**Hand-over note: tracked bomb disposal robot with telescoping boom**

The buyer is an integrator who equips police bomb squads. He wants a tracked robot with a telescoping boom, a claw that pitches and rolls, and a pan-tilt camera. He adds his own sensors and sells to squads that search trains, buses and stairwells. He expects 30 a year.

What the squads need:
- Pass a 550 mm gangway and climb stairs with 180 mm risers.
- Drive at 0.8 m/s, a slow walk.
- Two people lift it into a van: 50 kg at most, and 1.35 m long at most with the boom drawn in and lowered.
- Grip an item 850 mm ahead of the tracks, or on a rack 1.5 m up.
- Carry 3 kg at full reach and 7 kg with the boom drawn in, on level ground.
- Turn the claw any number of times, to unscrew things.
- Work for an hour on one charge. The squads' chargers are 24 V.
- Radio control with video at 250 m, in rain and dust.
- A technician standing beside it can stop it by hand, wherever the boom is.

What it must accept from the integrator:
- a 12 mm sensor mast at the bow
- two spare M12 ports at the boom's root, with power and data
- M3 and M4 threads for small brackets

Parts and labour should stay under €14,000 a robot. At this volume he won't pay for moulds or dies.

Our side: we are a small machining and sheet-metal shop. The tumbling bowl takes pieces up to 260 mm, so longer ones need their edges broken on the machine. One fitter builds each robot.

# The design

**Stairs, gangways and a slow walk**

A 180 mm riser on a 280 mm tread is a slope of 33 degrees. At the full 50 kg that asks 50 × 9.81 × 0.54 = 265 N of push, plus friction. The belt's line runs 82.5 mm from the axle, so 13 N m on each side gives 315 N, and the 25 N m peak gives 303 N a side.

I buy 24 V, 200 W planetary gearmotors of 220 rpm and 7 N m, and gear them 2:1 by chain. That makes 110 rpm, or 0.95 m/s. At the peak the chain pulls 25 / 0.0284 = 880 N, and it may pull 1,080. Two motors end to end on the rear axles would save the chains, but each is 172 mm long and the hull is 246 mm wide inside. So they lie side by side, one about 110 and the other about 175 mm ahead of the rear axle.

The tracks are 100 mm wide and 480 mm over all. A moulded track would be neater, but 60 a year don't pay for a mould, so I take two-ply chevron conveyor belt, laced endless, with screwed drive lugs. The nose idler's centre stands 200 mm up, so a 180 mm step meets the belt below it and the belt climbs. A polycarbonate tail reaches 270 mm behind the rear axle and touches the ground once the robot leans back 15 degrees.

The wheels are acetal, milled from plate. At the peak a key carries 25 / 0.0083 = 3.0 kN, about 31 MPa on its side, and acetal would creep under that. So an aluminium hub takes the key and is screwed to the wheel. Each axle runs in two sealed 6002 bearings in the hull and a plain bush in an outer beam.

The hull is 5052 sheet, laser cut, folded and TIG welded, which needs no tooling. The long beams, deck frame and tubes don't fit the tumbling bowl, so a chamfer mill breaks the edges that a hand meets by 0.3 mm.

**Reaching far from a short robot**

The nose lies 822 mm ahead of the shoulder, and the claw adds 213 mm from wrist to grip. To grip 850 mm ahead, the wrist must reach 850 + 822 − 213 = 1,459 mm. Two sections with 134 mm of overlap, and the same room at the tip for electronics and camera, would leave the wrist about 880 mm out when shut and the robot about 1,365 mm long. That is too long. Three sections bring the wrist from 728 to 1,547 mm in two strokes of 409 mm.

The tubes are 90, 70 and 45 mm square. Load and arm together bend the middle tube with roughly 85 N m at the outer mouth. Over a modulus of 14,700 mm³ that is 6 MPa, so strength doesn't set the sizes. The gaps do: 7.5 mm between the outer pair takes a 5.9 mm wide chain, and 10 mm between the inner pair takes a rope sheave in its keeper.

A screw for each stage would put a second motor out on the moving tube. Instead one worm gearmotor stays at the root. Its chain moves the middle tube, and two ropes move the inner one twice as far. Its 24 N m on a 16.6 mm sprocket radius give 1,440 N. I estimate a need of 960 N with clean slides and 1,270 N with dusty ones.

Extruded tube strays by up to 0.5 mm a side. Machining it true would cost too much, so acetal strips and pads are shimmed to each tube, to 0.15 to 0.4 mm of play at the mouths.

The shoulder needs about 151 N m with the boom level and 3 kg full out. A geared shoulder of that torque is heavy and dear. A bought 2,500 N actuator has a 90 mm lever there, so it pulls 151 / 0.09 = 1,680 N, and its screw holds without a brake. I set its tail pin 38 mm behind and 93 mm above the shoulder, which still leaves a 69 mm lever at 70 degrees. There is no turret. The tracks aim the boom, which saves mass and money.

**A hand without wires**

For endless roll, no wire may cross the roll joint. The grip motor therefore sits behind the hand and works a rack through a hollow spindle, and a thrust bearing lets the rack turn with the hand. With 150 N at each pad, 104.5 mm from the jaw pin and on an 18 mm tooth radius, the screw pulls 2 × 150 × 104.5 / 18 = 1,740 N. Seven kilograms then need a friction of 69 / 300 = 0.23, so the pads are rubber.

- **Pitch:** 7 kg at 213 mm is 14.7 N m. The drive is rated at 20, through a 24:1 worm. The worm's lead is 6.4 degrees, and in grease it could creep back, so its motor has a brake.
- **Roll:** 7 kg held 100 mm off centre is 6.9 N m. The motor's 5.5 N m through 26 and 40 teeth give 8 after losses. These steel teeth are induction hardened.
- **Camera:** two standard servos turn it. A thin ball bearing carries the tilting head, so that servo only turns it.

**Power, stops and leads**

Two 24 V, 7.5 Ah packs hold 360 Wh. The lowered boom covers the deck's stop button, so a second one sits on the stern. Both are in one loop that drops the drive contactor and closes the track brakes. A conduit loops from the hull to a box on the boom's root. A 12-core coiled cable follows the telescope to a controller at the tip, so it carries only power, data and one video pair.

**Building and servicing it**

The hull comes first, with its axles, motors and side frames, then wheels, belts and outer beams. The telescope is roped and slid together from the tail, and its front strips are shimmed. Then the chain is threaded and the end plate closes the tube. Claw and camera head are screwed on, and the boom is pinned to the shoulder. That one fitter can do this alone isn't shown; how he props the boom has to be worked out. The deck lid ends ahead of the shoulder, so it comes off sideways under the raised boom. An M5 nut ahead of each bow corner tensions its track.

**Check against the brief**

- Gangway 550 mm: met, 480. The robot can't turn in it, so without a turret it can't reach sideways there. Whether the squads must, to get at seats and racks, is still to be asked of the buyer; if so, the shoulder needs a turret.
- Length 1.35 m: met, about 1.22.
- Mass 50 kg: to be weighed. Adding up the pieces points to about 46.2, which leaves 3.8 kg. On a bare deck two people could only lift by the belts or the boom, so the lid carries four handles, two a side, ahead of and behind the centre of gravity. Their bars lie 31 mm inside the belts.
- Reach 850 mm: met, 938 with the claw level, and about 880 at the floor, with the claw pitched down and the idlers run right out.
- Height 1.5 m: met. With the claw level it grips there up to about 220 mm ahead of the tracks. Its highest level grip, 1.66 m, lies above the tracks and not ahead of them.
- 3 kg and 7 kg: the drives carry them; tipping is to be tested. At full reach the load pulls 3 × 1.17 = 3.5 kg m about the front wheels and the wrist group about 3.9. The rest of the sliding sections adds about 1.4, which makes 8.8. Some 31 kg of hull and tracks hold against it with about 8.8, and some 8 kg of shoulder, actuator, winch and outer tube with about 3.5. That is 12.3 / 8.8 = 1.4 times. With the boom level, these 49 kg lie 3.5 / 49 = 71 mm behind the front wheels and about 150 mm up, so they must rise √(71² + 150²) − 150 = 16 mm to go over. A dead stop from 0.95 m/s could lift them by 0.95² / (2 × 9.81) = 46 mm. So the controller holds the tracks to a crawl of 0.2 m/s while the boom is out, which leaves 2 mm. The stern gets ballast, from the 3.8 kg left, only if the tipping test asks for it.
- Speed 0.8 m/s: met with the boom drawn in, 0.95 at the motors' rated speed. With the boom out it is the crawl of 0.2.
- Stairs: the push and the nose height suffice; climbing is to be tested.
- Endless roll: met. Roll has no brake, so an off-centre load may turn the hand after a stop. Its motor needs a spring brake like the pitch motor's, which makes it longer, so the grip motor 7 mm behind it must make room.
- One hour: to be tested. The packs allow an average of 360 W.
- 24 V charging: to be tested. The deck has a charging socket, but the squads' chargers must suit lithium iron phosphate cells and stay under 4 A, or they blow the fuse in the path. The buyer has to name them. A full charge lasts at least 15 / 4 = 3.75 hours.
- Radio, 250 m: to be tested; the set is sold for 300.
- Rain and dust: to be tested. The hull has a gasket and shaft seals, but the boom's mouths are open, and the winch stalls at a slide friction of about 0.28. If dirt brings it near that, the mouths need wipers.
- Hand stop: missed. The stern button sits 110 mm above the floor between the tail's plates, so the technician must stoop to it. It must go up on a stalk to hand height; where that clears the boom has to be worked out.
- Mast: missed. The bow has a 12.5 mm clamped socket, but the drive camera's shelf lies 55 mm above it and blocks a straight mast. The socket must move out from under it, to a spot where claw and camera head also pass the mast as the boom rises.
- Ports and threads: the threads are met, M3 and M4 under blanking screws. Two capped M12 sockets are wired to the terminals at the boom's root, but their power and data aren't shown: supply, fuse and data line must still be assigned.
- €14,000: not costed; parts and hours have to be added up before release. The laced belt, stock tube with shims, bought drives and the missing turret serve it.

One more weakness: the jaws swing, so thick items meet tilted pads. These could squeeze a bomb out, so each shoe must swivel on a pin and lie flat.

Not yet in the model that follows:
- Roll brake, stop stalk, swivelling shoes: no release without them.
- Mast socket, and power and data for the two spare ports: these hold it up too, as the buyer's sensors need them.

design.py (build123d, millimetres) builds the pieces and their assembly, and ends with product, the parts list, where each made piece names the folder of its shop programs. Its other words: bodies: what moves as one, the first standing still; joins: how the copies of a body hold; joints: a tree, each at 0 in the pose drawn; stops: copies that meet at the end of a range; loops: pins that close a linkage; couples: gears, screws, belts and cables; rolls: how it runs on the floor; springs: their two ends; cables: drawn only; order: each copy with the way it comes from, and how far; show: about six seconds of the product at work; along: threaded on before the wire is fixed; yearly: how many are made in a year; spec: the ratings, loads, sizes and flows of such a product; drives: what moves each axis; tools: tool points with their payload. Part 1 of 6:

FILE: design.py
"""Tracked bomb disposal robot with a three-section telescoping boom, a pitching and rolling claw and a pan-tilt camera.

x runs forward, y to the robot's left, z up; the origin is on the floor under the middle of the rear axle.
Along the boom, u runs from the shoulder pin to the tip and v stands square to it.
"""
import math
from functools import cache

from build123d import *


# ---------------------------------------------------------------- sizes: running gear
WHEELBASE, AXLE_Z, WHEEL_R = 570, 90, 80
NOSE_LENGTH, NOSE_ANGLE, IDLER_R = 211, 31.5, 42.5
TRACK_Y, TRACK_W, BELT_T = 190, 100, 5
CHEVRONS, CHEVRON_H, CHEVRON_W, CHEVRON_SWEEP = 27, 5, 10, 38
LUGS, LUG_H, LUG_W, LUG_ROOT, LUG_TIP = 45, 7, 17, 13, 8
LUG_SCREW_D, LUG_SCREW_Y, LACING_LUG, LACING_L, LACING_HOOKS = 5.5, 5, 36, 24, 16
NOTCHES, NOTCH_W, NOTCH_DEPTH = 12, 20, 9
DISC_T, SPROCKET_T = 15, 20
WHEEL_W = 2 * DISC_T + SPROCKET_T
WHEEL_HOLE_D, WHEEL_HOLE_R, KIDNEY_R, KIDNEY_W, WHEEL_SCREW_R = 33, 51.5, 24, 9, 74
HUB_D, HUB_FLANGE_D, HUB_FLANGE_T, HUB_SCREW_HOLE, CORE_HOLE_D, CORE_HOLE_R = 26, 62, 8, 6.1, 14, 61
REAR_WHEEL_TURN = -19
AXLE_D, AXLE_COLLAR_D, AXLE_IN, AXLE_OUT = 15, 18, 98.5, 232  # ends, from the middle of the hull
KEYS = {8: (2, 5), 10: (3, 6.4), 12: (4, 7.8), 15: (5, 9.8), 20: (6, 12.8)}  # DIN 6885, by shaft: the key's width, and the top of the hub's keyway from the axis
(AXLE_KEY, AXLE_KEY_TOP), AXLE_KEY_DEPTH = KEYS[AXLE_D], 3
WHEEL_KEY_L, CHAIN_KEY_L = 45, 12
CAP_D, CAP_T = 22, 8
HOUSING_D, HOUSING_FLANGE_D, HOUSING_FLANGE_T, HOUSING_BOLT_R, HOUSING_IN, HOUSING_OUT = 42, 66, 10, 27, -6, 24
BEAM_Y, BEAM_T, BEAM_END_R, BEAM_HALF_H, BEAM_RIM, BEAM_WEB = 216.5, 10, 19, 27, 5, 3
BEAM_POCKETS, BEAM_HOLES, BEAM_HOLE_D = ((9, 105), (152, 258)), (72, 216), 10.5
STANDOFF_X, STANDOFF_W, STANDOFF_H, STANDOFF_BOLTS = 128, 32, 36, (19, 22)
RAIL_T, RAIL_BOSS_R, RAIL_ARCH, RAIL_HIGH, RAIL_BOLT_X = 24, 6, 9, 18, 9
ROAD_WHEELS, ROAD_PITCH, ROAD_R, ROAD_W, ROAD_PLAY = 9, 43, 16, 16, 0.5
ROAD_AXLE_D, ROAD_AXLE_L, ROAD_BUSH_D, ROAD_BUSH_L = 8, 12, 12, 10
ROAD_Z = AXLE_Z - WHEEL_R + ROAD_R - 0.3  # the road wheels bed into the belt
ARM_T, ARM_END, ARM_END_HALF, ARM_SCREW_X, ARM_SCREW_Y = 12, 176, 21, 146, 12
SLIDE_T, SLIDE_START, SLIDE_IN, SLIDE_OUT = 10, 68, 3, 10  # run right out, the idler takes up 19 of belt
TONGUE_X, TONGUE_W, TONGUE_H = (96, 166), 10, 3
TENSION_Y = 4.1  # the tension bolt's head lies against the hull and can't turn; its nut stands ahead of the bow, in reach of a spanner
IDLER_HOLE_D, IDLER_HOLE_R, IDLER_CAP_D, IDLER_CAP_T = 14, 23.5, 28, 7

# ---------------------------------------------------------------- sizes: hull
HULL_REAR, HULL_FRONT, HULL_HALF, HULL_LOW, HULL_HIGH, BOW = -55, 615, 127, 45, 126, 30
PAN_T, PAN_BEND_R, SIDE_T, FRAME_T, GASKET_T, GASKET_GAP, LID_T = 3, 4, 4, 8, 1.5, 1, 4
INSIDE_HALF, FLOOR = HULL_HALF - SIDE_T, HULL_LOW + PAN_T
FRAME_TOP = HULL_HIGH + FRAME_T
DECK = FRAME_TOP + GASKET_GAP + LID_T
HATCHES, HATCH_HALF = ((-30, 48), (94, 560)), 111
DECK_REAR, LID_FRONT, LID_HALF, REAR_DECK_T = -53, 582, 126, GASKET_GAP + LID_T
LID_REAR, SEAM = 81, 0.6  # the lid ends in front of the shoulder, so that it comes off with the boom in place
DECK_SCREWS = [(518 - 98.5 * k, y) for k in range(6) for y in (-119, 119)] + [(x, y) for x in (-43, LID_REAR + 6.5, 572) for y in (-78, 108)] + [(LID_REAR + 6.5, 15)]
LID_SCREWS, REAR_DECK_SCREWS = [p for p in DECK_SCREWS if p[0] > LID_REAR], [p for p in DECK_SCREWS if p[0] < LID_REAR]
SHIM_D, SEAL_WASHER_T = 8, 1
STOP_BUTTON, MAIN_SWITCH, CHARGE_SOCKET = (128, 0), (34, -77), (181, 69)
SIDE_BLANKS, LID_BLANKS = [(280, 105), (350, 105)], (14, 16, 185, -45)  # screws that blank the threads for accessories
REAR_STOP, REAR_STOP_THREAD = (30, 110), 16  # the lowered boom covers the deck's stop button; this one is struck from behind, between the tracks
CHAIN_PITCH, CHAIN_Y, AXLE_TEETH, MOTOR_TEETH, CHAIN_LINKS = 6.35, 111.6, 28, 14, (56, 76)  # size 25H chain, which may pull 1080 N
MOUNT_Y, MOUNT_T, MOUNT_W, MOUNT_FOOT, MOUNT_BOLTS, DRIVE_D, DRIVE_BOLT_R = 88, 8, 60, (32, 10), (46, 20), 56, 22.5
BATTERY_X, BATTERY, BATTERY_PAD_T, STRAP_T, STRAP_W, STRAP_FOOT = 301, (150, 100, 68), 3, 2, 150, 22
STOP_BAR, STOP_BAR_BOLTS = (100, 10, 10), 70
TRAY_X, TRAY, TRAY_LIFT, TRAY_FEET = 476, (150, 210, 3), 15, (130, 190)
BOARD_AT, BOARD, BOARD_HOLES, BOARD_LIFT = (-4, 38), (130, 90, 1.6), (120, 80), 8
DRIVER_AT, DRIVER_HOLES, CONTACTOR_AT, FUSE_AT = (-18, -62), (70, 50), (48, -58), (-18, -20)
MAIN_PLUGS = {"supply": (-42, -37), "panel": (-8, -39), "tracks": (16, -39), "charge": (-25, -39), "right motor": (-59, -14), "left motor": (-59, 12),
              "boom power": (-30, 37), "boom data": (12, 39), "radio": (42, 39), "camera": (59, 0)}
CONDUIT_PORT, CAMERA_PORT = (-35, 108), (-40, 104)
RADIO_X, RADIO, RADIO_Z, RADIO_BOLT_X, RADIO_PORT_X = 240, (150, 82, 34), 126, 55, 20
RADIO_PORT_Z, RADIO_OUTLET_D, RADIO_OUTLET_L = 116, 11, 5  # the radio's sealed cable outlet reaches through the hull's side
TAIL_HALF, TAIL_T, TAIL_ROOT_T, TAIL_ROOT_H, TAIL_ROOT_Z, TAIL_ROD, TAIL_ROD_D, TAIL_ROD_HALF = 61, 6, 12, 40, 74, (-138, 76), 22, 125
TAIL_OUTLINE = [(HULL_REAR, 118), (-270, 93), (-270, 76), (-224, 57), (-150, 46), (HULL_REAR, 46)]
TAIL_BAR, TAIL_BARS, TAIL_SCREW_Y = (20, 14), ((-259, 85), (-138, 94)), (-42, -14, 14, 42)
REST_X, REST_HALF, REST_T, REST_H, BUMPER_Y, BUMPER_H = 472, 48, 14, 44, 22, 6.5
HANDLE_X, HANDLE_Y, HANDLE_PITCH, HANDLE_W, HANDLE_H, HANDLE_BAR = (165, 424), 102, 120, 14, 45, 12  # between the lid's screws and the lowered boom
POST_AT, POST_W, POST_H, POST_WASHER = (504, 83), 22, 97, (35, 3)
CROSS_X, CROSS_W, CROSS_Y, CROSS_BOLTS = 600, 20, (-122, 20), (-104, -72, 8)
PILLAR_Y, PILLAR_W, PILLAR_H, SHELF_Z, SHELF, SHELF_T = -88, 55, 78, 180, (65, 30), 4
DRIVE_CAMERA_X, DRIVE_CAMERA_H, SOCKET_AT = 650, 28, (-100, 101)  # the stowed boom's lamp stays above and ahead of the drive camera

# ---------------------------------------------------------------- sizes: shoulder and boom
PIVOT_X, PIVOT_Z, BOOM_ANGLE, BOOM_LOW, BOOM_HIGH, BOOM_V = -20, 175, 45, -2, 70, 77  # at its lowest the boom lies on its rest
BASE_X, BASE_Y, BASE_T = (-70, 80), (-45, 100), 12
BASE_BOLTS = [(x, y) for x in (-42, 63) for y in (-37, 48, 78)]
BLOCK_R, BLOCK_HALF, PIN_D, LUG_Y, LUG_T, LUG_R = 20, 30.5, 16, 32, 13, 18
BLOCK_BOLTS, BLOCK_DOWEL_Y, BLOCK_DOWEL_D, BLOCK_DOWEL_L = (26, 46), 22, 8, 20  # the dowels take the twist of the actuator, which pulls on one side
LUG_DEPTH, LUG_END, LUG_SIDE_BOLTS = 22, 78, range(25, 62, 12)
LUG_BOLTS = [u + 6 for u in LUG_SIDE_BOLTS]
LIFT_Y, LIFT_HEAD, LIFT_PIN_D, LIFT_EYE_W, LIFT_CASE_L = 78, (383, 60), 10, 20, 290
LIFT_TAIL = (-58, 268)  # the tail pin stands well behind the shoulder, which keeps the raised boom away from dead centre
LIFT_CLIP = (8, 16, 1, 6.6)  # DIN 6799: groove, outside, thickness and mouth
CHEEK_T, CHEEK_BOLTS = 8, (-28, 10, 45)
OUTER, OUTER_WALL, OUTER_AT, OUTER_L = 90, 2.5, -18, 560
MIDDLE, MIDDLE_WALL, MIDDLE_AT, MIDDLE_L = 70, 2.5, 378, 565
INNER, INNER_WALL, INNER_AT, INNER_L = 45, 3, 787, 669
TUBE_R, SLIDE_PLAY, MOUTH_FLANGE, MOUTH_DEPTH, MOUTH_SCREW_U = 3, 0.15, 3, 25, 12
# Extruded tube strays by up to 0.5 a side, so whatever fits it is 0.5 short there, and is shimmed to the tube at hand
TUBE_SHIM, SHIM_LEAF, SHIM_RING, SHIM_SEAT, MITRE_GAP, LEAD_IN = 0.5, 0.25, (4.1, 8, 1), (8.2, 0.5), 0.5, 0.5
OUTER_MOUTH_SCREWS, MIDDLE_MOUTH_SCREWS = (-31.5, -10.5, 10.5, 31.5), (-20, 0, 20)
OUTER_GAP, MIDDLE_GAP = (OUTER - MIDDLE) / 2 - OUTER_WALL, (MIDDLE - INNER) / 2 - MIDDLE_WALL
MIDDLE_PAD_D, MIDDLE_PEG_D, MIDDLE_PAD_U, MIDDLE_PAD_Y, MIDDLE_PAD_V = 10, 6, 8, 26, 27.5  # the pads stand near the corners, where the tubes are stiff
INNER_PAD_D, INNER_PEG_D, INNER_PAD_U, PEG_PRESS = 16, 9, 11, 0.08
END_T, END_SCREW_V = 10, 31
STROKE_OUT = 30
STROKE_IN = MIDDLE_AT - (OUTER_AT + END_T + BUMPER_H)
BAND_U, BAND_W, BAND_T, BAND_BOLT_U, BAND_BOLT_V, BAND_SLEEVE = 394, 58, 8, 14.5, 52, (12, 2.5)
BAND_BOSS_D, CHAIN_WINDOW = 24, (40, 42)
ROD_BLOCK_U, ROD_BLOCK_H, ROD_BLOCK_BOLTS = (371, 422), 38, [(21, -11), (21, 11), (32, 0)]
WINCH_U, WINCH_PLATE_T, WINCH_BOX, WINCH_BOLTS, WINCH_FRONT_BOLT, WINCH_TRAVEL = 10, 10, 48, 36, (86, 37.5), 3
REEVE_PITCH, REEVE_TEETH, REEVE_LINKS, ANCHOR_PINS = 12.7, 8, 84, (32, 33)  # ISO 9633 cycle chain 1/2 x 11/128, which breaks at 8000 N or more
REEVE_STUB_D, REEVE_SPIGOT_D, REEVE_HUB_D, REEVE_TOOTH_W, REEVE_SET_Z = 16, 12, 23, 2, 4
ANCHOR_U, ANCHOR_V, ANCHOR_T = WINCH_U + REEVE_PITCH * ANCHOR_PINS[1] - MIDDLE_AT - 1.5, 7, 6.5
REEVE_Y = -(MIDDLE + OUTER_GAP) / 2
SHEAVE_R, SHEAVE_RIM, SHEAVE_T, SHEAVE_PIN_D, SHEAVE_BUSH_D, OUT_SHEAVE_U, BACK_SHEAVE_U, ROPE_BAR_U = 14.25, 15.5, 5, 8, 10, 520, 20, 34
ROPE_D, ROPE_TAKE_UP, ROPE_STUD_OUT = 1.6, 20, 4  # 7 x 19 aircraft cable, which breaks at 2100 N
KEEPER_GAP, KEEPER_WALL, KEEPER_FLOOR, KEEPER_ROPE, KEEPER_H, KEEPER_TAIL, KEEPER_PRESS = 0.4, 1.3, 1.5, 4.5, 7.3, 10, 0.03
SLACK_WIRE, SLACK_D, SLACK_COILS, SLACK_FREE, SLACK_FITTED = 1.1, 8, 11, 31, 18  # the rope spring presses with 46 N
OUT_ROPE_Y, RETURN_ROPE_Y = MIDDLE_WALL + KEEPER_ROPE - MIDDLE / 2, 38.5
BACK_SHEAVE_Y = RETURN_ROPE_Y - SHEAVE_R
JUNCTION_U, JUNCTION, JUNCTION_WALL, JUNCTION_LID_T = 115, (80, 72, 54), 4, 6
JUNCTION_FEET, JUNCTION_LID_BOLTS, STALK_U = (40, 29), (70, 62), -27
COIL_Y, COIL_V, COIL_LOW, COIL_R, COIL_WIRE, COIL_TURNS = -2, 149, (830, 135), 9.5, 6.5, 39

# ---------------------------------------------------------------- sizes: tip, wrist, claw and camera head
TIP_BOX_U, TIP_BOX, TIP_LID_H, TIP_WALL, TIP_LID_BOLTS, TIP_FEET = 1397, (86, 50, 20), 18, 2.5, (78, 42), (44, 28)
TIP_BOARD, TIP_BOARD_HOLES, TIP_BOARD_LIFT = (66, 42, 1.6), (58, 34), 5
TIP_PLUGS = {"coil": (-11.5, -17), "head": (13.6, -17), "claw": (-11, 17), "pitch": (14, 17)}
WORM_MODULE, WORM_R, WHEEL_TEETH, WORM_HALF, WORM_WHEEL_W, WHEEL_THROAT = 2, 9, 24, 10, 16, 1
WORM_ANGLE = math.degrees(math.asin(WORM_MODULE / 2 / WORM_R))
WORM_LEAD = math.pi * WORM_MODULE / math.cos(math.radians(WORM_ANGLE))
WORM_CENTRES = WORM_R + WHEEL_TEETH * WORM_LEAD / 2 / math.pi
WRIST_HALF_L, WRIST_DROP, WRIST_LOW, WRIST_COVER_H, PLUG_L, PLUG_BOLTS, PLUG_SCREW_V = 31, 31, -16, 15, 20, 30, (-10, 10)
WRIST_U, WRIST_V, WRIST_ANGLE, WRIST_SWING = INNER_AT + INNER_L + WRIST_HALF_L, BOOM_V - WRIST_DROP, -48, 90
WRIST_COVER_BOLTS, PITCH_SHAFT_D, PITCH_ARM_Y, PITCH_ARM_W, PITCH_ARM_BOLT = (30, 33), 12, 24, 17, 11
PITCH_KEY, PITCH_KEY_TOP = KEYS[PITCH_SHAFT_D]
GEARMOTOR_D, GEARMOTOR_BOLT_R, GEARMOTOR_SHAFT_D, GEARMOTOR_SHAFT_L, GRIP_SHAFT_D, PITCH_MOTOR_L = 32, 13, 8, 22, 6, 118
CLAW_Y, CLAW_RISE = 70, 20
BACK_X, SPLIT_X, NOSE_X, FLANGE_X, PALM_X, PALM_END = 4, 26, 62, 83, 87, 121  # stations along the claw
ROLL_HALF, ROLL_TOP_R, ROLL_MOTOR_X, ROLL_GEAR_TEETH, ROLL_PINION_TEETH, ROLL_GEAR_W = 24, 19, 18, 40, 26, 8
ROLL_CENTRES = (ROLL_GEAR_TEETH + ROLL_PINION_TEETH) / 2  # module 1
ROLL_BOLTS = [(x, y) for x in (-18.5, 18.5) for y in (-18.5, 19)]
SPINDLE_D, NECK_D, FRONT_BEARING_X, ROLL_SET_X, ROLL_SEAT, ROLL_HUB_D = 20, 28, 50, 42, 1.2, 34
PINION_HUB_D, HUB_ROOT_R = 16, 0.6
ROLL_GEAR_BORE, BORE_STOCK = SPINDLE_D + 0.02, 0.2  # both gears' bores are left so much smaller, and ground after the teeth are hardened
ROLL_KEY, ROLL_KEY_DEPTH, ROLL_KEY_L = KEYS[SPINDLE_D][0], 3.5, 18
PALM_HALF, PALM_W, PALM_FLOOR, PALM_BOLTS = 34, 28, 6, (11, 38)
JAW_X, JAW_T, JAW_MODULE, JAW_TEETH, JAW_PIN_D, JAW_OPEN, RACK_R = 109, 16, 2, 18, 6, 38, 5
JAW_Z = JAW_MODULE * JAW_TEETH / 2 + RACK_R
SHOE_X, SHOE_L, SHOE_BOLTS, PAD_T = 82, 45, (6, 21), 5
GRIP_TUBE_D, GRIP_BORE, GRIP_TUBE_X, GRIP_BEARING_X, GRIP_NUT_X, GUIDE_X, GRIP_PITCH = 30, 22, (-88, 14), -69, (-42, 3), -21, 1.25
GRIP_TRAVEL = math.radians(JAW_OPEN) * JAW_MODULE * JAW_TEETH / 2
HOOK_D, HOOK_R, HOOK_BLOCK_X, HOOK_BLOCK, HOOK_BOLTS, JAW_BACK = 10, 26, 22, (38, 16, 16), (10, 20), 19
TILT_U, TILT_V, TILT_DISC_R, TILT_DISC_T, TILT_BOLTS = 1492, 112, 34, 4, (-17, 17)
TILT_RING_D, TILT_HUB_T, LEAD_SLOT = 43, 2, (4.6, 22)  # a thin ball bearing carries the head, and the servo only turns it
SERVO, SERVO_AXIS, SERVO_EARS, SERVO_HOLES, SERVO_HORN = (40.4, 20, 26.7), 10.1, (54.5, 2.5), (49.5, 10), (20, 16.6)  # standard servo case
PAN_X, PAN_Y, PAN_Z, PAN_ANGLE, PAN_SWING, PAN_POST_D, CAMERA_Z = 15, -64, 8, -90, 170, 28, 44
PAN_SPIGOT, PAN_SPLIT, PAN_SCREW_Z, PAN_ROOF_T = (22, 29.5), 22, 26, 3
CAMERA_W, CAMERA_L, CAMERA_WALL, CAMERA_END_T, CAMERA_LIP, WINDOW_D = 60, 92, 2, 10, 2, 34
CAMERA_SEAT, CAMERA_SEAT_R = 56.8, 2.6  # milled in both ends of the tube, wider than its largest raw bore

# ---------------------------------------------------------------- standard sizes
EDGE_BREAK = 0.3  # small metal pieces are tumbled; on long ones a chamfer mill breaks the cut edges that a hand meets by so much
PITCH = {3: 0.5, 4: 0.7, 5: 0.8, 6: 1, 8: 1.25}
CLEAR = {3: 3.4, 4: 4.5, 5: 5.5, 6: 6.6, 8: 9}
TAP_DRILL = {3: 2.5, 4: 3.3, 5: 4.2, 6: 5, 8: 6.8}
CAP_HEAD = {3: 5.5, 4: 7, 5: 8.5, 6: 10}
HEX_KEY = {3: 2.5, 4: 3, 5: 4, 6: 5}
NUTS = {3: (5.5, 2.4), 4: (7, 3.2), 5: (8, 4.7), 6: (10, 5.2), 8: (13, 6.8)}
WASHER_T, SMALL_WASHER = 1.6, (4.3, 9, 0.8)  # for M6 and M4
CLINCH_HOLE, INSERT_HOLE, DOWEL_PRESS = 5.4, 5, 0.02  # for M4; a dowel's hole is reamed this much under its size
BEARINGS = {"6002": (15, 32, 9), "6902": (15, 28, 7), "6802": (15, 24, 5), "6901": (12, 24, 6), "6804": (20, 32, 7),
            "6706": (30, 37, 4), "3804": (20, 32, 10), "3902": (15, 28, 10), "30/8": (8, 22, 11)}
X, Y, Z = Vector(1, 0, 0), Vector(0, 1, 0), Vector(0, 0, 1)
UP = (Align.CENTER, Align.CENTER, Align.MIN)
SIDES, SIDE_NAMES = (-1, 1), ("right", "left")


# ---------------------------------------------------------------- features
def polar(r, angle):
    return r * math.cos(math.radians(angle)), r * math.sin(math.radians(angle))


def ring_of(r, count, first=0):
    return [polar(r, first + 360 * k / count) for k in range(count)]


def corners(w, h, x=0, y=0):
    return [(x + i * w / 2, y + j * h / 2) for i in (-1, 1) for j in (-1, 1)]


def lifted(points, z):
    return [(x, y, z) for x, y in points]


def at(point, axis=Z, across=None):
    """The place at a point, with its z along an axis and its x across it."""
    return Location(Plane(point, x_dir=across or (Y if abs(Vector(axis).X) > 0.9 else X), z_dir=axis))


def block(x0, x1, y0, y1, z0, z1, radius=0, axis=Axis.Z, mode=Mode.ADD):
    """A box between two corners; its edges along an axis are rounded."""
    box = Solid.make_box(x1 - x0, y1 - y0, z1 - z0, Plane((x0, y0, z0)))
    add(box.fillet(radius, box.edges().filter_by(axis)) if radius else box, mode=mode)


def rod(point, axis, d, length, mode=Mode.ADD):
    add(Solid.make_cylinder(d / 2, length, Plane(point, z_dir=axis)), mode=mode)


def spun(outline):
    """The solid that an outline of (radius, z) sweeps about z."""
    return Solid.revolve(Face(Wire.make_polygon([(r, 0, z) for r, z in outline])), 360, Axis.Z)


def turned(outline, lead=0.4, place=Location(), mode=Mode.ADD):
    """A revolved outline of (radius, z); its square outside corners get a lead-in chamfer."""
    points = [Vector(r, z) for r, z in outline]
    sense = sum(a.cross(b).Z for a, b in zip(points, points[1:] + points[:1]))
    eased = []
    for before, here, after in zip(points[-1:] + points, points, points[1:] + points[:1]):
        a, b = here - before, after - here
        outside = a.cross(b).Z * sense > 0 and abs(a.dot(b)) < 1e-9 and here.X > 0 and min(a.length, b.length) > 2.4 * lead > 0
        eased += [here - a.normalized() * lead, here + b.normalized() * lead] if outside else [here]
    add(spun([(p.X, p.Y) for p in eased]).moved(place), mode=mode)


def stepped(start, *steps, bore=0):
    """The outline of a shaft from z = start: each step is (diameter, z of its end)."""
    outline, z = [(bore / 2, start)], start
    for d, end in steps:
        outline, z = outline + [(d / 2, z), (d / 2, end)], end
    return outline + [(bore / 2, z)]


def holes(points, axis, *steps, sink=0):
    """Holes that open toward an axis: each step is (diameter, depth of its floor); sink is the diameter of a 90 degree mouth."""
    outline = stepped(0, *[(d, -depth) for d, depth in steps])
    if sink:
        outline[1:2] = [(sink / 2, 0), (steps[0][0] / 2, (steps[0][0] - sink) / 2)]
    cutter = spun(outline)
    add([cutter.moved(at(p, axis)) for p in points], mode=Mode.SUBTRACT)


def clear(points, axis, m, depth):
    holes(points, axis, (CLEAR[m], depth))


def countersunk(points, axis, m, depth):
    holes(points, axis, (CLEAR[m], depth), sink=2.24 * m + 0.1)


def counterbored(points, axis, m, depth, head):
    holes(points, axis, (CAP_HEAD[m] + 0.5, head), (CLEAR[m], depth))


def tapped(points, axis, m, depth, through=False):
    """Threads at their major diameter; a blind one is drilled three pitches deeper."""
    holes(points, axis, (m, depth), *([] if through else [(TAP_DRILL[m], depth + 3 * PITCH[m])]))


def keyseat(z, length, width, floor):
    """A round-ended keyseat on the +y side of a shaft that lies along z."""
    with BuildSketch(Plane((0, floor, z), x_dir=X, z_dir=Y)) as seat:
        SlotOverall(length, width, rotation=90)
    extrude(seat.sketch, amount=2 * width, mode=Mode.SUBTRACT)


def keyway(bore, z0, z1):
    """The keyway on the +y side of a bore that lies along z."""
    width, top = KEYS[bore]
    block(-width / 2, width / 2, 0, top, z0, z1, mode=Mode.SUBTRACT)


def tooth_points(module, teeth, backlash, helix=0):
    """Radius and half angle of an involute tooth from root to tip, 20 degrees pressure angle."""
    slant = math.cos(math.radians(helix))
    pitch, pressure = module * teeth / 2 / slant, math.atan(math.tan(math.radians(20)) / slant)
    base, root, tip = pitch * math.cos(pressure), pitch - 1.25 * module, pitch + module
    involute = lambda a: math.tan(a) - a
    half = lambda r: math.degrees(math.pi / 2 / teeth - backlash / 2 / pitch + involute(pressure) - involute(math.acos(min(1, base / r))))
    return [(r, half(r)) for r in (root, (max(root, base) + pitch) / 2, pitch, (pitch + tip) / 2, tip)]


def gear_face(module, teeth, backlash, helix=0):
    """A gear's section, with a tooth on +x."""
    flank, edges = tooth_points(module, teeth, backlash, helix), []
    for k in range(teeth):
        a, step = 360 * k / teeth, 360 / teeth
        rising, falling = [polar(r, a - h) for r, h in flank], [polar(r, a + h) for r, h in reversed(flank)]
        edges += [Edge.make_spline([Vector(p) for p in rising]), Edge.make_three_point_arc(rising[-1], polar(flank[-1][0], a), falling[0]),
                  Edge.make_spline([Vector(p) for p in falling]), Edge.make_line(falling[-1], polar(flank[0][0], a + step - flank[0][1]))]
    return Face(Wire(edges))


def pitch_radius(pitch, teeth):
    return pitch / 2 / math.sin(math.pi / teeth)


def chain_centres(pitch, links, big, small):
    """Distance between two sprockets that a chain of so many links spans."""
    centres, rise = pitch * (links - (big + small) / 2) / 2, pitch_radius(pitch, big) - pitch_radius(pitch, small)
    for _ in range(8):
        lean = math.asin(rise / centres)
        centres = pitch * (links - big * (0.5 + lean / math.pi) - small * (0.5 - lean / math.pi)) / 2 / math.cos(lean)
    return centres


class Loop:
    """A belt's line round wheels (x, y, radius) that are listed anticlockwise."""

    def __init__(self, *wheels):
        self.wheels, self.normals = wheels, []
        for (x0, y0, r0), (x1, y1, r1) in zip(wheels, wheels[1:] + wheels[:1]):
            self.normals.append(math.degrees(math.atan2(y1 - y0, x1 - x0) - math.acos((r0 - r1) / math.hypot(x1 - x0, y1 - y0))))
        self.wraps = [(self.normals[k] - self.normals[k - 1]) % 360 for k in range(len(wheels))]
        self.runs = [(self.rim(k + 1, a) - self.rim(k, a)).length for k, a in enumerate(self.normals)]
        self.arcs = [math.radians(wrap) * wheel[2] for wrap, wheel in zip(self.wraps, wheels)]
        self.length = sum(self.runs) + sum(self.arcs)

    def rim(self, k, angle, out=0):
        x, y, r = self.wheels[k % len(self.wheels)]
        return Vector(x, y) + Vector(polar(r + out, angle))

    def point(self, s, out=0):
        """The point s along the belt from where it meets the first wheel, and so far outside its line."""
        s %= self.length
        for k, (arc, run, a) in enumerate(zip(self.arcs, self.runs, self.normals)):
            if s <= arc:
                return self.rim(k, a - self.wraps[k] * (1 - s / arc), out)
            if s <= arc + run + 1e-6:
                return self.rim(k, a, out) + Vector(polar(s - arc, a + 90))
            s -= arc + run

    def wire(self, out):
        edges = []
        for k, (a, wrap) in enumerate(zip(self.normals, self.wraps)):
            edges += [Edge.make_three_point_arc(*[self.rim(k, a - wrap * f, out) for f in (1, 0.5, 0)]), Edge.make_line(self.rim(k, a, out), self.rim(k + 1, a, out))]
        return Wire(edges)

    def band(self, inside, outside, z0, z1):
        return Solid.extrude(Face(self.wire(outside), [self.wire(inside)]), Z * (z1 - z0)).moved(Pos(0, 0, z0))


# ---------------------------------------------------------------- standard parts
def hex_socket(z, across, depth):
    with BuildSketch(Plane.XY.offset(z)) as socket:
        RegularPolygon(across / 2, 6, major_radius=False)
    extrude(socket.sketch, amount=-depth, mode=Mode.SUBTRACT)


@cache
def make_screw(kind, m, length):
    shank = [(0, -length), (0.39 * m, -length), (m / 2, 0.11 * m - length)]
    with BuildPart() as screw:
        if kind == "ISO4762":
            turned(shank + [(m / 2, 0), (CAP_HEAD[m] / 2, 0), (CAP_HEAD[m] / 2, 0.9 * m), (CAP_HEAD[m] / 2 - 0.1 * m, m), (0, m)], 0)
            hex_socket(m, HEX_KEY[m], 0.55 * m)
        elif kind == "ISO7380":
            turned(shank + [(m / 2, 0), (0.95 * m, 0), (0.95 * m, 0.08 * m), (0.86 * m, 0.22 * m), (0.4 * m, 0.55 * m), (0, 0.55 * m)], 0)
            hex_socket(0.55 * m, 0.62 * m, 0.35 * m)
        elif kind == "ISO10642":
            turned(shank + [(m / 2, -0.62 * m), (1.12 * m, 0), (0, 0)], 0)
            hex_socket(0, 0.62 * m, 0.44 * m)
        elif kind == "ISO4026":
            turned(shank + [(m / 2, 0), (0, 0)], 0)
            hex_socket(0, m / 2, 0.45 * m)
        else:
            turned(shank + [(m / 2, 0), (0, 0)], 0)
            with BuildSketch():
                RegularPolygon(NUTS[m][0] / 2, 6, major_radius=False)
            extrude(amount=0.7 * m)
    return screw.part


@cache
def make_nut(m, nylon_insert=False):
    across, height = NUTS[m]
    with BuildPart() as nut:
        with BuildSketch():
            RegularPolygon(across / 2, 6, major_radius=False)
            Circle(m / 2, mode=Mode.SUBTRACT)
        extrude(amount=height)
        if nylon_insert:
            turned([(m / 2, height), (0.47 * across, height), (0.4 * across, m + 1), (m / 2, m + 1)], 0)
    return nut.part


@cache
def make_clinch_nut():
    with BuildPart() as nut:
        turned(stepped(-0.9, (CLINCH_HOLE, 0), (7.9, 2), bore=4), 0)
    return nut.part


@cache
def make_insert():
    with BuildPart() as insert:
        turned(stepped(-6, (INSERT_HOLE, 0), bore=4), 0)
    return insert.part


@cache
def make_stud(m, length):
    with BuildPart() as stud:
        turned([(0, 0), (m / 2, 0), (m / 2, length - 0.12 * m), (0.39 * m, length), (0, length)], 0)
    return stud.part


@cache
def make_sleeve(bore, d, length, lead=0.0):
    with BuildPart() as sleeve:
        turned(stepped(0, (d, length), bore=bore), lead)
    return sleeve.part


def make_ring(size, inner):
    """One ring of a sealed ball bearing; the outer one takes in the balls and seals."""
    bore, d, width = BEARINGS[size]
    race = bore + 0.32 * (d - bore)
    return make_sleeve(bore, race, width, 0.3) if inner else make_sleeve(race + 0.6, d, width, 0.3)


@cache
def make_flanged_bush(bore, d, length, flange):
    with BuildPart() as bush:
        turned(stepped(1 - length, (d, 0), (flange, 1), bore=bore + 0.06), 0)
    return bush.part


@cache
def make_key(width, length):
    with BuildPart() as key:
        with BuildSketch(Plane.XZ):
            SlotOverall(length, width, rotation=90)
        extrude(amount=-width)
    return key.part


@cache
def make_circlip(bore, d, thick, mouth=3.2):
    with BuildPart() as clip:
        turned(stepped(0, (d, thick), bore=bore), 0)
        block(-mouth / 2, mouth / 2, -d, 0, 0, thick, mode=Mode.SUBTRACT)
    return clip.part


@cache
def make_sprocket(pitch, roller, teeth, width, hub, hub_ends, bore, set_screw=0, keyed=True):
    """A chain sprocket with its teeth about z = 0 and a gap on +x."""
    r = pitch_radius(pitch, teeth)
    with BuildPart() as sprocket:
        with BuildSketch():
            Circle(r + 0.27 * pitch)
            with PolarLocations(r, teeth):
                Circle(roller / 2 + 0.1, mode=Mode.SUBTRACT)
                Polygon((-0.1 * roller, -0.5 * roller), (roller, -0.95 * roller), (roller, 0.95 * roller), (-0.1 * roller, 0.5 * roller), align=None, mode=Mode.SUBTRACT)
        extrude(amount=width / 2, both=True)
        rod((0, 0, hub_ends[0]), Z, hub, hub_ends[1] - hub_ends[0])
        rod((0, 0, -30), Z, bore, 60, Mode.SUBTRACT)
        if keyed:
            keyway(bore, -30, 30)
        if set_screw:
            rod((0, 0, set_screw), X, 4, hub, Mode.SUBTRACT)
    return sprocket.part


@cache
def make_chain(pitch, roller, inside, width, height, links, big, small, ends=()):
    """A roller chain round sprockets at the origin and on +x; ends: the two bare pins on its upper run that an anchor joins."""
    loop = Loop((0, 0, pitch_radius(pitch, big)), (chain_centres(pitch, links, big, small), 0, pitch_radius(pitch, small)))
    gain = [arc - pitch * teeth * wrap / 360 for arc, teeth, wrap in zip(loop.arcs, (big, small), loop.wraps)]  # round a sprocket the links are chords
    passed = lambda k, s, start: gain[k] * min(1, max(0, (s - start) / (loop.arcs[k] - gain[k])))
    pins = [loop.point(-s - passed(1, s, loop.runs[1]) - passed(0, s, sum(loop.runs) + loop.arcs[1] - gain[1])) for s in [pitch * k for k in range(links)]]
    with BuildPart() as chain:
        add([loop.band(-height / 2, height / 2, z0, z1) for z0, z1 in ((-width / 2, -inside / 2), (inside / 2, width / 2))])
        with Locations(*(pins[:ends[0]] + pins[ends[1] + 1:] if ends else pins)):
            Cylinder(roller / 2, inside + 0.2)
        for k in ends:
            rod(pins[k] - Z * width / 2, Z, 0.47 * roller, width)
    return chain.part


def d_shaft(d, length, flat):
    """A motor's shaft from z = 0, with a flat on +y."""
    with BuildPart() as shaft:
        turned(stepped(0, (d, length)), 0.3)
        block(-d, d, d / 2 - flat, d, 4, length, mode=Mode.SUBTRACT)
    return shaft.part


def keyed_shaft(d, length, key_length):
    """A motor's shaft from z = 0, with its key on +y."""
    width, top = KEYS[d]
    with BuildPart() as shaft:
        turned(stepped(0, (d, length)), 0.3)
        block(-width / 2, width / 2, 0, top - 0.2, length - 1 - key_length, length - 1)
    return shaft.part


@cache
def make_gland(thread, depth, cord=0):
    """A cable gland that screws into a wall at z = 0, open or shut on a cord."""
    with BuildPart() as gland:
        turned(stepped(-depth, (thread, 6), (thread + 3, 15), (thread - 1, 18), bore=cord or 0.6 * thread), 0.6)
        with BuildSketch():
            RegularPolygon(thread / 2 + 1.5, 6, major_radius=False)
            Circle(0.3 * thread, mode=Mode.SUBTRACT)
        extrude(amount=3.5)
    return gland.part


@cache
def make_socket(thread, depth):
    """A round panel socket that screws into a wall at z = 0."""
    with BuildPart() as socket:
        turned(stepped(-depth, (thread, 0), (thread + 4, 3), (thread, 9)), 0.4)
    return socket.part


@cache
def make_plug(thread, angled):
    """The cable plug on such a socket, straight or with its lead toward +x."""
    with BuildPart() as plug:
        turned(stepped(3.5, (thread + 3, 13), (thread + 1, 24)) if angled else stepped(3.5, (thread + 3, 13), (thread + 1, 28), (0.6 * thread, 38)), 0.8)
        rod((0, 0, 3.5), Z, thread, 5.5, Mode.SUBTRACT)
        if angled:
            turned([(0, 0), (thread / 2 - 0.5, 0), (thread / 2 - 0.5, 14), (thread / 2 - 2, 26), (0, 26)], 0, at((0, 0, 17.5), X))
    return plug.part


# ---------------------------------------------------------------- the parts list
# Every thread without a lock nut is set with threadlocker, which also seals it; the bare joints of hull, boxes and housings are bedded in non-setting sealant
PIECES, PLACES, BODY_OF = {}, {}, {}
ALU, SHEET, STEEL, ACETAL = "aluminium 6061-T6", "aluminium 5052-H32", "stainless steel 303", "acetal (POM)"
BLACK, BRIGHT, POWDER, BLACK_POM, WHITE_POM = "#1c1b20 anodised aluminium", "aluminium", "#18191c paint", "#1d1e21 plastic", "white plastic"


def enter(name, entry, body, places):
    """Lists a piece with the place of each copy, and the body that carries it: one name for all copies, or names that share them out in turn."""
    PIECES[name], PLACES[name] = entry, places if isinstance(places, list) else [places]
    bodies, count = [body] if isinstance(body, str) else body, len(PLACES[name])
    BODY_OF.update({f"{name}-{k + 1}": bodies[k * len(bodies) // count] for k in range(count)})


def made(name, material, finish, body, places, **more):
    enter(name, {"folder": name.lower().replace(" ", "_"), "material": material, "finish": finish, **more}, body, places)


def bought(name, sold_as, finish, body, places, **more):
    enter(name, {"bought": sold_as, "finish": finish, **more}, body, places)


def screws(name, kind, m, length, body, places, finish="stainless steel"):
    bought(name, f"{kind} M{m}x{length}", finish, body, places)


def bearings(name, size, inner_body, outer_body, places):
    bought(f"{name} inner ring", f"BEARING {size}", "steel", inner_body, places)
    bought(f"{name} outer ring", f"BEARING {size}", "steel", outer_body, places)


def special_bearings(name, kind, size, inner_body, outer_body, place, grams):
    sold_as = "{} ball bearing {}-2RS, {} x {} x {}".format(kind, size, *BEARINGS[size])
    for ring, body, share in (("inner", inner_body, 0.3), ("outer", outer_body, 0.7)):
        bought(f"{name} {ring} ring", sold_as, "steel", body, place, material="bearing steel 100Cr6", grams=round(share * grams, 1))


def thrust_bearings(name, *more):
    special_bearings(name, "double-row angular contact", *more)


def heads(frames, points, axis=Z):
    """Places at points of each frame, looking along an axis."""
    return [frame * at(p, axis) for frame in (frames if isinstance(frames, list) else [frames]) for p in points]


def threads(points, axis, m, depth, male=False, pitch=None):
    return [{"male": male, "d": m, "pitch": pitch or PITCH[m], "from": list(Vector(p)), "to": list(Vector(p) - axis * depth)} for p in points]


def outboard(side, x, y, z, turn=0):
    """A place on the right (-1) or left (1) of the robot, looking outward, turned nose up."""
    c, s = polar(1, turn)
    return at((x, side * y, z), Y * side, Vector(c, 0, s))


def per_side(pattern):
    return [pattern.format(name) for name in SIDE_NAMES]


HERE = Location()


# ================================================================ hull
HULL_LINE = [(HULL_REAR, HULL_HIGH), (HULL_REAR, HULL_LOW), (HULL_FRONT - BOW, HULL_LOW), (HULL_FRONT, HULL_LOW + BOW), (HULL_FRONT, HULL_HIGH)]
MOTOR_X = [chain_centres(CHAIN_PITCH, links, AXLE_TEETH, MOTOR_TEETH) for links in CHAIN_LINKS]
MOUNT_FEET = [p for side, x in zip(SIDES, MOTOR_X) for p in corners(*MOUNT_BOLTS, x, side * (MOUNT_Y + MOUNT_T / 2))]
STRAP_HALF = BATTERY[0] / 2 + 0.3
STOP_BAR_Y = BATTERY[1] + 0.2 + STOP_BAR[1] / 2
STOP_BAR_FEET = corners(STOP_BAR_BOLTS, 2 * STOP_BAR_Y, BATTERY_X)
STRAP_FEET = corners(2 * (STRAP_HALF + STRAP_FOOT - 7), STRAP_W - 50)
TAIL_ROOT_BOLTS = [(HULL_REAR + PAN_T, y, z) for y, z in corners(80, 24, 0, TAIL_ROOT_Z)]
STRAP_STUDS, TRAY_STUDS = [(BATTERY_X + x, y) for x, y in STRAP_FEET], corners(*TRAY_FEET, TRAY_X)
SOCKET_BOLTS = [(HULL_FRONT - PAN_T, SOCKET_AT[0] + 7, SOCKET_AT[1] + dz) for dz in (-9, 13)]
HOUSING_BOLTS = ring_of(HOUSING_BOLT_R, 4, NOSE_ANGLE + 45)
STANDOFF_ROOTS = [(WHEELBASE / 2 + dx, AXLE_Z + dz) for dx in (-STANDOFF_X, STANDOFF_X) for dz in (-10, 10)]
RADIO_BOLTS = [(RADIO_X + dx, RADIO_Z - 9) for dx in (-RADIO_BOLT_X, RADIO_BOLT_X)]


def folded(line, thick, radius, half_width):
    """Sheet folded along a line of (x, z) that is its lower or outer face, with one inside radius at all bends."""
    points = [Vector(x, 0, z) for x, z in line]
    ways = [(b - a).normalized() for a, b in zip(points, points[1:])]
    normals = [Vector(-w.Z, 0, w.X) for w in ways]
    mitres = [normals[0], *[(a + b) / (1 + a.dot(b)) for a, b in zip(normals, normals[1:])], normals[-1]]
    far = [p + n * thick for p, n in zip(points, mitres)]
    face = Face(Wire.make_polygon(points + far[::-1]))
    for k in range(1, len(points) - 1):
        hollow = ways[k].dot(normals[k - 1]) > 0
        for point, r in ((points[k], radius + thick * hollow), (far[k], radius + thick * (not hollow))):
            face = face.fillet_2d(r, [face.vertices().sort_by_distance(point)[0]])
    add(Solid.extrude(face, Y * 2 * half_width).moved(Pos(0, -half_width, 0)))


def make_hull_pan():
    with BuildPart() as pan:
        folded(HULL_LINE, PAN_T, PAN_BEND_R, INSIDE_HALF)
        with BuildSketch(Plane.XY.offset(HULL_LOW)):  # the motors slide to tension their chains
            with Locations(*MOUNT_FEET):
                SlotCenterToCenter(3, CLEAR[6])
        extrude(amount=PAN_T, mode=Mode.SUBTRACT)
        holes(lifted(STRAP_STUDS + STOP_BAR_FEET + TRAY_STUDS, FLOOR), Z, (4, PAN_T))  # for flush clinch studs, pressed in with sealant to keep the floor tight
        clear(TAIL_ROOT_BOLTS, X, 5, PAN_T)
        clear(SOCKET_BOLTS, -X, 4, PAN_T)
        holes([(HULL_REAR, *CONDUIT_PORT)], -X, (20.4, PAN_T))
        holes([(HULL_REAR, *REAR_STOP)], -X, (REAR_STOP_THREAD + 0.2, PAN_T))
        holes([(HULL_FRONT, *CAMERA_PORT)], X, (12.4, PAN_T))
    return pan.part


def hull_side(radio):
    with BuildPart() as side:
        with BuildSketch() as outline:
            Polygon(*HULL_LINE, align=None)
            fillet(outline.vertices().filter_by(lambda v: v.Y < HULL_HIGH - 1), PAN_BEND_R + PAN_T)
        extrude(amount=SIDE_T)
        holes([(x, AXLE_Z, SIDE_T) for x in (0, WHEELBASE)], Z, (HOUSING_D + 0.3, SIDE_T))
        clear([(x + dx, AXLE_Z + dz, SIDE_T) for x in (0, WHEELBASE) for dx, dz in HOUSING_BOLTS], Z, 5, SIDE_T)
        clear(lifted(STANDOFF_ROOTS, SIDE_T), Z, 6, SIDE_T)
        if radio:
            clear(lifted(RADIO_BOLTS, SIDE_T), Z, 4, SIDE_T)
            holes([(RADIO_X - RADIO_PORT_X, RADIO_PORT_Z, SIDE_T)], Z, (RADIO_OUTLET_D + 0.6, SIDE_T))
        else:
            tapped(lifted(SIDE_BLANKS, SIDE_T), Z, 4, SIDE_T, True)
    return side.part


def make_right_hull_side():
    return hull_side(False)


def make_left_hull_side():
    return hull_side(True)


def deck_sheet(rear, front, half, thick, radius, hatches):
    block(rear, front, -half, half, 0, thick, radius)
    for x0, x1 in hatches:
        block(x0, x1, -HATCH_HALF, HATCH_HALF, 0, thick, 8, mode=Mode.SUBTRACT)


def make_deck_frame():
    with BuildPart() as frame:
        deck_sheet(HULL_REAR, HULL_FRONT, HULL_HALF, FRAME_T, 2, HATCHES)
        tapped(lifted(DECK_SCREWS, FRAME_T), Z, 4, FRAME_T, True)
        tapped(lifted(BASE_BOLTS, FRAME_T), Z, 6, FRAME_T, True)
        tapped([(CROSS_X, y, FRAME_T) for y in CROSS_BOLTS], Z, 5, FRAME_T, True)
    return frame.part


def make_lid_gasket():
    with BuildPart() as gasket:
        deck_sheet(LID_REAR, LID_FRONT, LID_HALF, GASKET_T, 8, HATCHES[1:])
        holes(lifted(LID_SCREWS, GASKET_T), Z, (SHIM_D + 0.2, GASKET_T))  # a shim in each hole stops the squeeze at a third
    return gasket.part


def make_rear_deck():
    with BuildPart() as deck:
        deck_sheet(DECK_REAR, LID_REAR - SEAM, LID_HALF, REAR_DECK_T, 8, ())
        deck_sheet(LID_REAR - 20, LID_REAR - SEAM, LID_HALF, REAR_DECK_T, 1, ())
        clear(lifted(REAR_DECK_SCREWS, REAR_DECK_T), Z, 4, REAR_DECK_T)
        clear(lifted(BASE_BOLTS, REAR_DECK_T), Z, 6, REAR_DECK_T)
        holes([(*MAIN_SWITCH, REAR_DECK_T)], Z, (12.4, REAR_DECK_T))
    return deck.part


REST_FEET = [(REST_X, y) for y in (7 - REST_HALF, REST_HALF - 7)]
HANDLES = [(x, s * HANDLE_Y) for s in SIDES for x in HANDLE_X]
HANDLE_FEET = [(x + s * HANDLE_PITCH / 2, y) for x, y in HANDLES for s in SIDES]


def make_deck_lid():
    with BuildPart() as lid:
        deck_sheet(LID_REAR, LID_FRONT, LID_HALF, LID_T, 8, ())
        deck_sheet(LID_REAR, LID_REAR + 20, LID_HALF, LID_T, 1, ())
        clear(lifted(LID_SCREWS, LID_T), Z, 4, LID_T)
        clear([(*POST_AT, LID_T)], Z, 6, LID_T)
        clear(lifted(REST_FEET + HANDLE_FEET, LID_T), Z, 5, LID_T)
        holes(lifted([STOP_BUTTON, CHARGE_SOCKET], LID_T), Z, (12.4, LID_T))
        tapped(lifted(corners(*LID_BLANKS), LID_T), Z, 3, LID_T, True)
    return lid.part


# The hull is TIG welded, then powder coated.
made("Hull pan", SHEET, POWDER, "hull", HERE)
made("Right hull side", SHEET, POWDER, "hull", at((0, -INSIDE_HALF, 0), -Y))
made("Left hull side", SHEET, POWDER, "hull", at((0, HULL_HALF, 0), -Y))
made("Deck frame", SHEET, POWDER, "hull", Pos(0, 0, HULL_HIGH))
made("Lid gasket", "foam", "black rubber", "hull", Pos(0, 0, FRAME_TOP))  # closed-cell EPDM sponge
bought("Lid shim", f"shim ring 4.2 x {SHIM_D} x {GASKET_GAP}, stainless", "stainless steel", "hull", heads(HERE, lifted(LID_SCREWS, FRAME_TOP)), material="stainless steel 304", grams=0.3)
made("Rear deck", ALU, POWDER, "hull", Pos(0, 0, FRAME_TOP))
made("Deck lid", ALU, POWDER, "hull", Pos(0, 0, DECK - LID_T))
bought("Lid washer", f"bonded seal M4, 4.5 x 8 x {SEAL_WASHER_T}, nitrile", "blackened steel", "hull", heads(HERE, lifted(LID_SCREWS + REAR_DECK_SCREWS, DECK)), material="steel", grams=0.2)
screws("Lid screw", "ISO7380", 4, 12, "hull", heads(HERE, lifted(LID_SCREWS + REAR_DECK_SCREWS, DECK + SEAL_WASHER_T)))
screws("Lid blanking screw", "ISO7380", 3, 6, "hull", heads(HERE, lifted(corners(*LID_BLANKS), DECK)), "blackened steel")
screws("Side blanking screw", "ISO7380", 4, 6, "hull", heads(HERE, [(x, -HULL_HALF, z) for x, z in SIDE_BLANKS], -Y))


# ================================================================ axles and wheels
BEARING_6002 = BEARINGS["6002"]
HOUSING_SEAT = HOUSING_IN + 2
HOUSING_CLIP = HOUSING_SEAT + 2 * BEARING_6002[2]
WHEEL_IN = TRACK_Y - WHEEL_W / 2
SPROCKET_FACE = CHAIN_Y + 1.4
SPROCKET_L = 15
NOSE_X_AT, NOSE_Z_AT, _ = Vector(WHEELBASE, AXLE_Z) + Vector(polar(NOSE_LENGTH, NOSE_ANGLE))
BELT = Loop((0, AXLE_Z, WHEEL_R + BELT_T / 2), (WHEELBASE, AXLE_Z, WHEEL_R + BELT_T / 2), (NOSE_X_AT, NOSE_Z_AT, IDLER_R + BELT_T / 2))
LUG_PITCH, NOTCH_STEP = BELT.length / LUGS, 360 / NOTCHES

FIRST_LUG = math.radians((REAR_WHEEL_TURN + NOTCH_STEP / 2 - 180) % NOTCH_STEP + 180 - BELT.normals[-1] % 360) * BELT.wheels[0][2]
FRONT_LUG = (FIRST_LUG - BELT.arcs[0] - BELT.runs[0]) % LUG_PITCH
FRONT_WHEEL_TURN = (math.degrees(FRONT_LUG / BELT.wheels[1][2]) + NOTCH_STEP / 2) % NOTCH_STEP
AXLES = [(side, x, turn) for side in SIDES for x, turn in ((0, REAR_WHEEL_TURN), (WHEELBASE, FRONT_WHEEL_TURN))]
AXLE_BODIES = [f"{name} {end} axle" for name in SIDE_NAMES for end in ("rear", "front")]
REAR_BODIES, FRONT_BODIES = AXLE_BODIES[::2], AXLE_BODIES[1::2]


def on_axles(y, axles=AXLES):
    return [outboard(side, x, y, AXLE_Z, turn) for side, x, turn in axles]


def make_axle_housing():
    bore = BEARING_6002[1] / 2
    with BuildPart() as housing:  # seats for two 6002 bearings, a DIN 472 circlip and a lip seal
        turned(stepped(HOUSING_IN, (HOUSING_D, 0), (HOUSING_FLANGE_D, HOUSING_FLANGE_T), (HOUSING_D, HOUSING_OUT), bore=2 * bore)[1:]
               + [(bore, HOUSING_CLIP + 1.3), (bore + 0.85, HOUSING_CLIP + 1.3), (bore + 0.85, HOUSING_CLIP), (bore, HOUSING_CLIP),
                  (bore, HOUSING_SEAT), (bore - 2, HOUSING_SEAT), (bore - 2, HOUSING_IN)], 0.6)
        tapped(lifted(ring_of(HOUSING_BOLT_R, 8), HOUSING_FLANGE_T), Z, 5, HOUSING_FLANGE_T, True)
    return housing.part


def make_axle():
    with BuildPart() as axle:
        turned(stepped(AXLE_IN, (AXLE_D, HULL_HALF + HOUSING_CLIP), (AXLE_COLLAR_D, WHEEL_IN), (AXLE_D - 0.02, AXLE_OUT)), 0.5)
        tapped([(0, 0, AXLE_OUT)], Z, 6, 12)
        tapped([(0, 0, AXLE_IN)], -Z, 6, 12)
        keyseat(TRACK_Y, WHEEL_KEY_L, AXLE_KEY, AXLE_D / 2 - AXLE_KEY_DEPTH)
        keyseat(SPROCKET_FACE - SPROCKET_L / 2 + 1, CHAIN_KEY_L, AXLE_KEY, AXLE_D / 2 - AXLE_KEY_DEPTH)
    return axle.part


def end_cap(d, thick, m, boss=0, boss_t=0):
    with BuildPart() as cap:
        turned(stepped(0, *([(boss, boss_t)] if boss else []), (d, thick)), 0.6)
        countersunk([(0, 0, thick)], Z, m, thick)
    return cap.part


def make_axle_collar():
    return make_sleeve(AXLE_D + 0.1, CAP_D, AXLE_OUT - BEAM_Y - BEAM_T - 1.5, 0.4)


def make_axle_cap():
    return end_cap(CAP_D, CAP_T, 6)


def make_rear_sleeve():
    return make_sleeve(AXLE_D + 0.1, 20, HULL_HALF + HOUSING_SEAT - SPROCKET_FACE, 0.4)


def make_front_sleeve():
    return make_sleeve(AXLE_D + 0.1, 20, HULL_HALF + HOUSING_SEAT - SPROCKET_FACE + SPROCKET_L, 0.4)


HUB_BOLTS = ring_of(KIDNEY_R, 3, 90)


def kidneys(thick):
    with BuildSketch() as openings:
        for a in (30, 150, 270):
            SlotArc(Edge.make_three_point_arc(*[polar(KIDNEY_R, a + k) for k in (-24, 0, 24)]), KIDNEY_W)
    extrude(openings.sketch, amount=thick, dir=Z, mode=Mode.SUBTRACT)


def wheel_openings(thick):
    """Lightening holes, the three kidneys, and the bore for the hub."""
    holes(lifted(ring_of(WHEEL_HOLE_R, 6, 90), thick), Z, (WHEEL_HOLE_D, thick))
    kidneys(thick)
    holes([(0, 0, thick)], Z, (HUB_D, thick))


def make_wheel_hub():
    sleeve = HUB_D - 0.05
    with BuildPart() as hub:  # at the peak of 25 N m the key bears on it with 31 MPa, and each of its screws on the acetal with 5
        turned(stepped(-DISC_T, (sleeve, SPROCKET_T - HUB_FLANGE_T), (HUB_FLANGE_D, SPROCKET_T - 0.1), (sleeve, SPROCKET_T + DISC_T), bore=AXLE_D), LEAD_IN)
        kidneys(SPROCKET_T)
        tapped(lifted(HUB_BOLTS, SPROCKET_T), Z, 6, HUB_FLANGE_T, True)
        keyway(AXLE_D, -DISC_T, SPROCKET_T + DISC_T)
    return hub.part


def make_wheel_disc():
    with BuildPart() as disc:
        Cylinder(WHEEL_R, DISC_T, align=UP)
        wheel_openings(DISC_T)
        counterbored(lifted(ring_of(WHEEL_SCREW_R, 3), DISC_T), Z, 4, DISC_T, 6)
        tapped(lifted(ring_of(WHEEL_SCREW_R, 3, 60), DISC_T), Z, 4, DISC_T, True)
        holes(lifted(ring_of(WHEEL_SCREW_R, 6, 30), DISC_T), Z, (3.5, 5))
    return disc.part


def make_wheel_sprocket():
    with BuildPart() as sprocket:
        with BuildSketch():
            Circle(WHEEL_R)
            with PolarLocations(WHEEL_R, NOTCHES, NOTCH_STEP / 2):
                RectangleRounded(2 * NOTCH_DEPTH, NOTCH_W, 3.5, mode=Mode.SUBTRACT)
        extrude(amount=SPROCKET_T)
        wheel_openings(SPROCKET_T)
        clear(lifted(ring_of(WHEEL_SCREW_R, 6), SPROCKET_T), Z, 4, SPROCKET_T)
        holes(lifted(ring_of(CORE_HOLE_R, 6), SPROCKET_T), Z, (CORE_HOLE_D, SPROCKET_T))  # the discs cover these lightening holes
        holes([(0, 0, SPROCKET_T)], Z, (HUB_FLANGE_D + 0.2, HUB_FLANGE_T))  # the hub's flange is sunk in here, and screwed on through close holes
        holes(lifted(HUB_BOLTS, 0), -Z, (HUB_SCREW_HOLE, SPROCKET_T), sink=13.6)
    return sprocket.part


def chevron(s):
    """One cleat, bent over the belt's line; its point leads on the upper run."""
    def across(f):
        start = s + CHEVRON_SWEEP * abs(f)
        low, high = BELT_T / 2 - 1.5, BELT_T / 2 + CHEVRON_H
        section = [BELT.point(start + ds, out) for ds, out in ((0, low), (1.5, high), (CHEVRON_W - 1.5, high), (CHEVRON_W, low))]
        return Wire.make_polygon([p + Z * f * (TRACK_W / 2 - 1) for p in section])
    straight = abs((BELT.point(s) - BELT.point(s + CHEVRON_SWEEP + CHEVRON_W)).length - CHEVRON_SWEEP - CHEVRON_W) < 1e-6
    steps = 1 if straight else 4
    return Solid.make_loft([across(k / steps) for k in range(-steps, steps + 1)], ruled=True)


def drive_lug(s):
    low, high = 1 - BELT_T / 2, -BELT_T / 2 - LUG_H
    middle, out = BELT.point(s), BELT.point(s, 1) - BELT.point(s)
    along = Z.cross(out)
    section = [middle + along * a / 2 + out * h - Z * LUG_W / 2 for a, h in ((-LUG_ROOT, low), (-LUG_TIP, high), (LUG_TIP, high), (LUG_ROOT, low))]
    return Solid.extrude(Face(Wire.make_polygon(section)), Z * LUG_W)


def belt_place(s):
    """The place on the belt's outer face, with its x along the belt and its z outward."""
    out = BELT.point(s, 1) - BELT.point(s)
    return at(BELT.point(s, BELT_T / 2), out, Z.cross(out))


def make_track():
    lugs = [FIRST_LUG + LUG_PITCH * k for k in range(LUGS)]
    with BuildPart() as track:  # two plies of polyester fabric carry the pull: the peak of 303 N stretches them by about 0.15 %
        add(BELT.band(-BELT_T / 2, BELT_T / 2, -TRACK_W / 2, TRACK_W / 2))
        add([chevron(BELT.length * k / CHEVRONS - 22) for k in range(CHEVRONS)] + [drive_lug(s) for s in lugs])
        with Locations(*[belt_place(s) * Pos(0, side * LUG_SCREW_Y, -1) for s in lugs for side in SIDES]):
            Cylinder(LUG_SCREW_D / 2, 1.6, align=UP)
        with Locations(belt_place(lugs[LACING_LUG] + LUG_PITCH / 2)):  # the cleat is buffed off under the lacing's hooks
            Box(LACING_L + 2, TRACK_W, 2 * CHEVRON_H, align=UP, mode=Mode.SUBTRACT)
            with GridLocations(0, (TRACK_W - 4) / LACING_HOOKS, 1, LACING_HOOKS):
                Box(LACING_L, 3.5, 1.6)
            Cylinder(1.2, TRACK_W - 2, rotation=(90, 0, 0))
    return track.part


HOUSINGS = [outboard(side, x, HULL_HALF, AXLE_Z, NOSE_ANGLE) for side, x, _ in AXLES]
DISCS = [place * flip * Pos(0, 0, SPROCKET_T / 2) for place in on_axles(TRACK_Y) for flip in (HERE, Rot(0, 180, 0))]
CAPS = [cap for out, inside in zip(on_axles(AXLE_OUT), on_axles(SPROCKET_FACE - SPROCKET_L)) for cap in (out, inside * Rot(0, 180, 0))]
KEY_SEAT = Pos(0, AXLE_D / 2 - AXLE_KEY_DEPTH, 0)
made("Axle housing", ALU, BLACK, "hull", HOUSINGS)
screws("Housing screw", "ISO4762", 5, 12, "hull", heads(HOUSINGS, lifted(ring_of(HOUSING_BOLT_R, 4, 45), -SIDE_T), -Z))
bearings("Axle bearing", "6002", AXLE_BODIES, "hull", heads(HOUSINGS, [(0, 0, HOUSING_SEAT + k * BEARING_6002[2]) for k in range(2)]))
bought("Housing circlip", "retaining ring for a 32 bore, DIN 472", "blackened spring steel", "hull", heads(HOUSINGS, [(0, 0, HOUSING_CLIP + 0.05)]), material="spring steel", grams=2.2, flexible=True)
bought("Axle seal", "rotary shaft seal 18 x 32 x 7, type A, nbr", "black rubber", "hull", heads(HOUSINGS, [(0, 0, HOUSING_OUT - 7)]), material="rubber", grams=8)
made("Axle", STEEL, "stainless steel", AXLE_BODIES, on_axles(0))
bought("Wheel key", f"parallel key DIN 6885 A 5 x 5 x {WHEEL_KEY_L}", "steel", AXLE_BODIES, [p * KEY_SEAT for p in on_axles(TRACK_Y)], material="steel C45", grams=8.6)
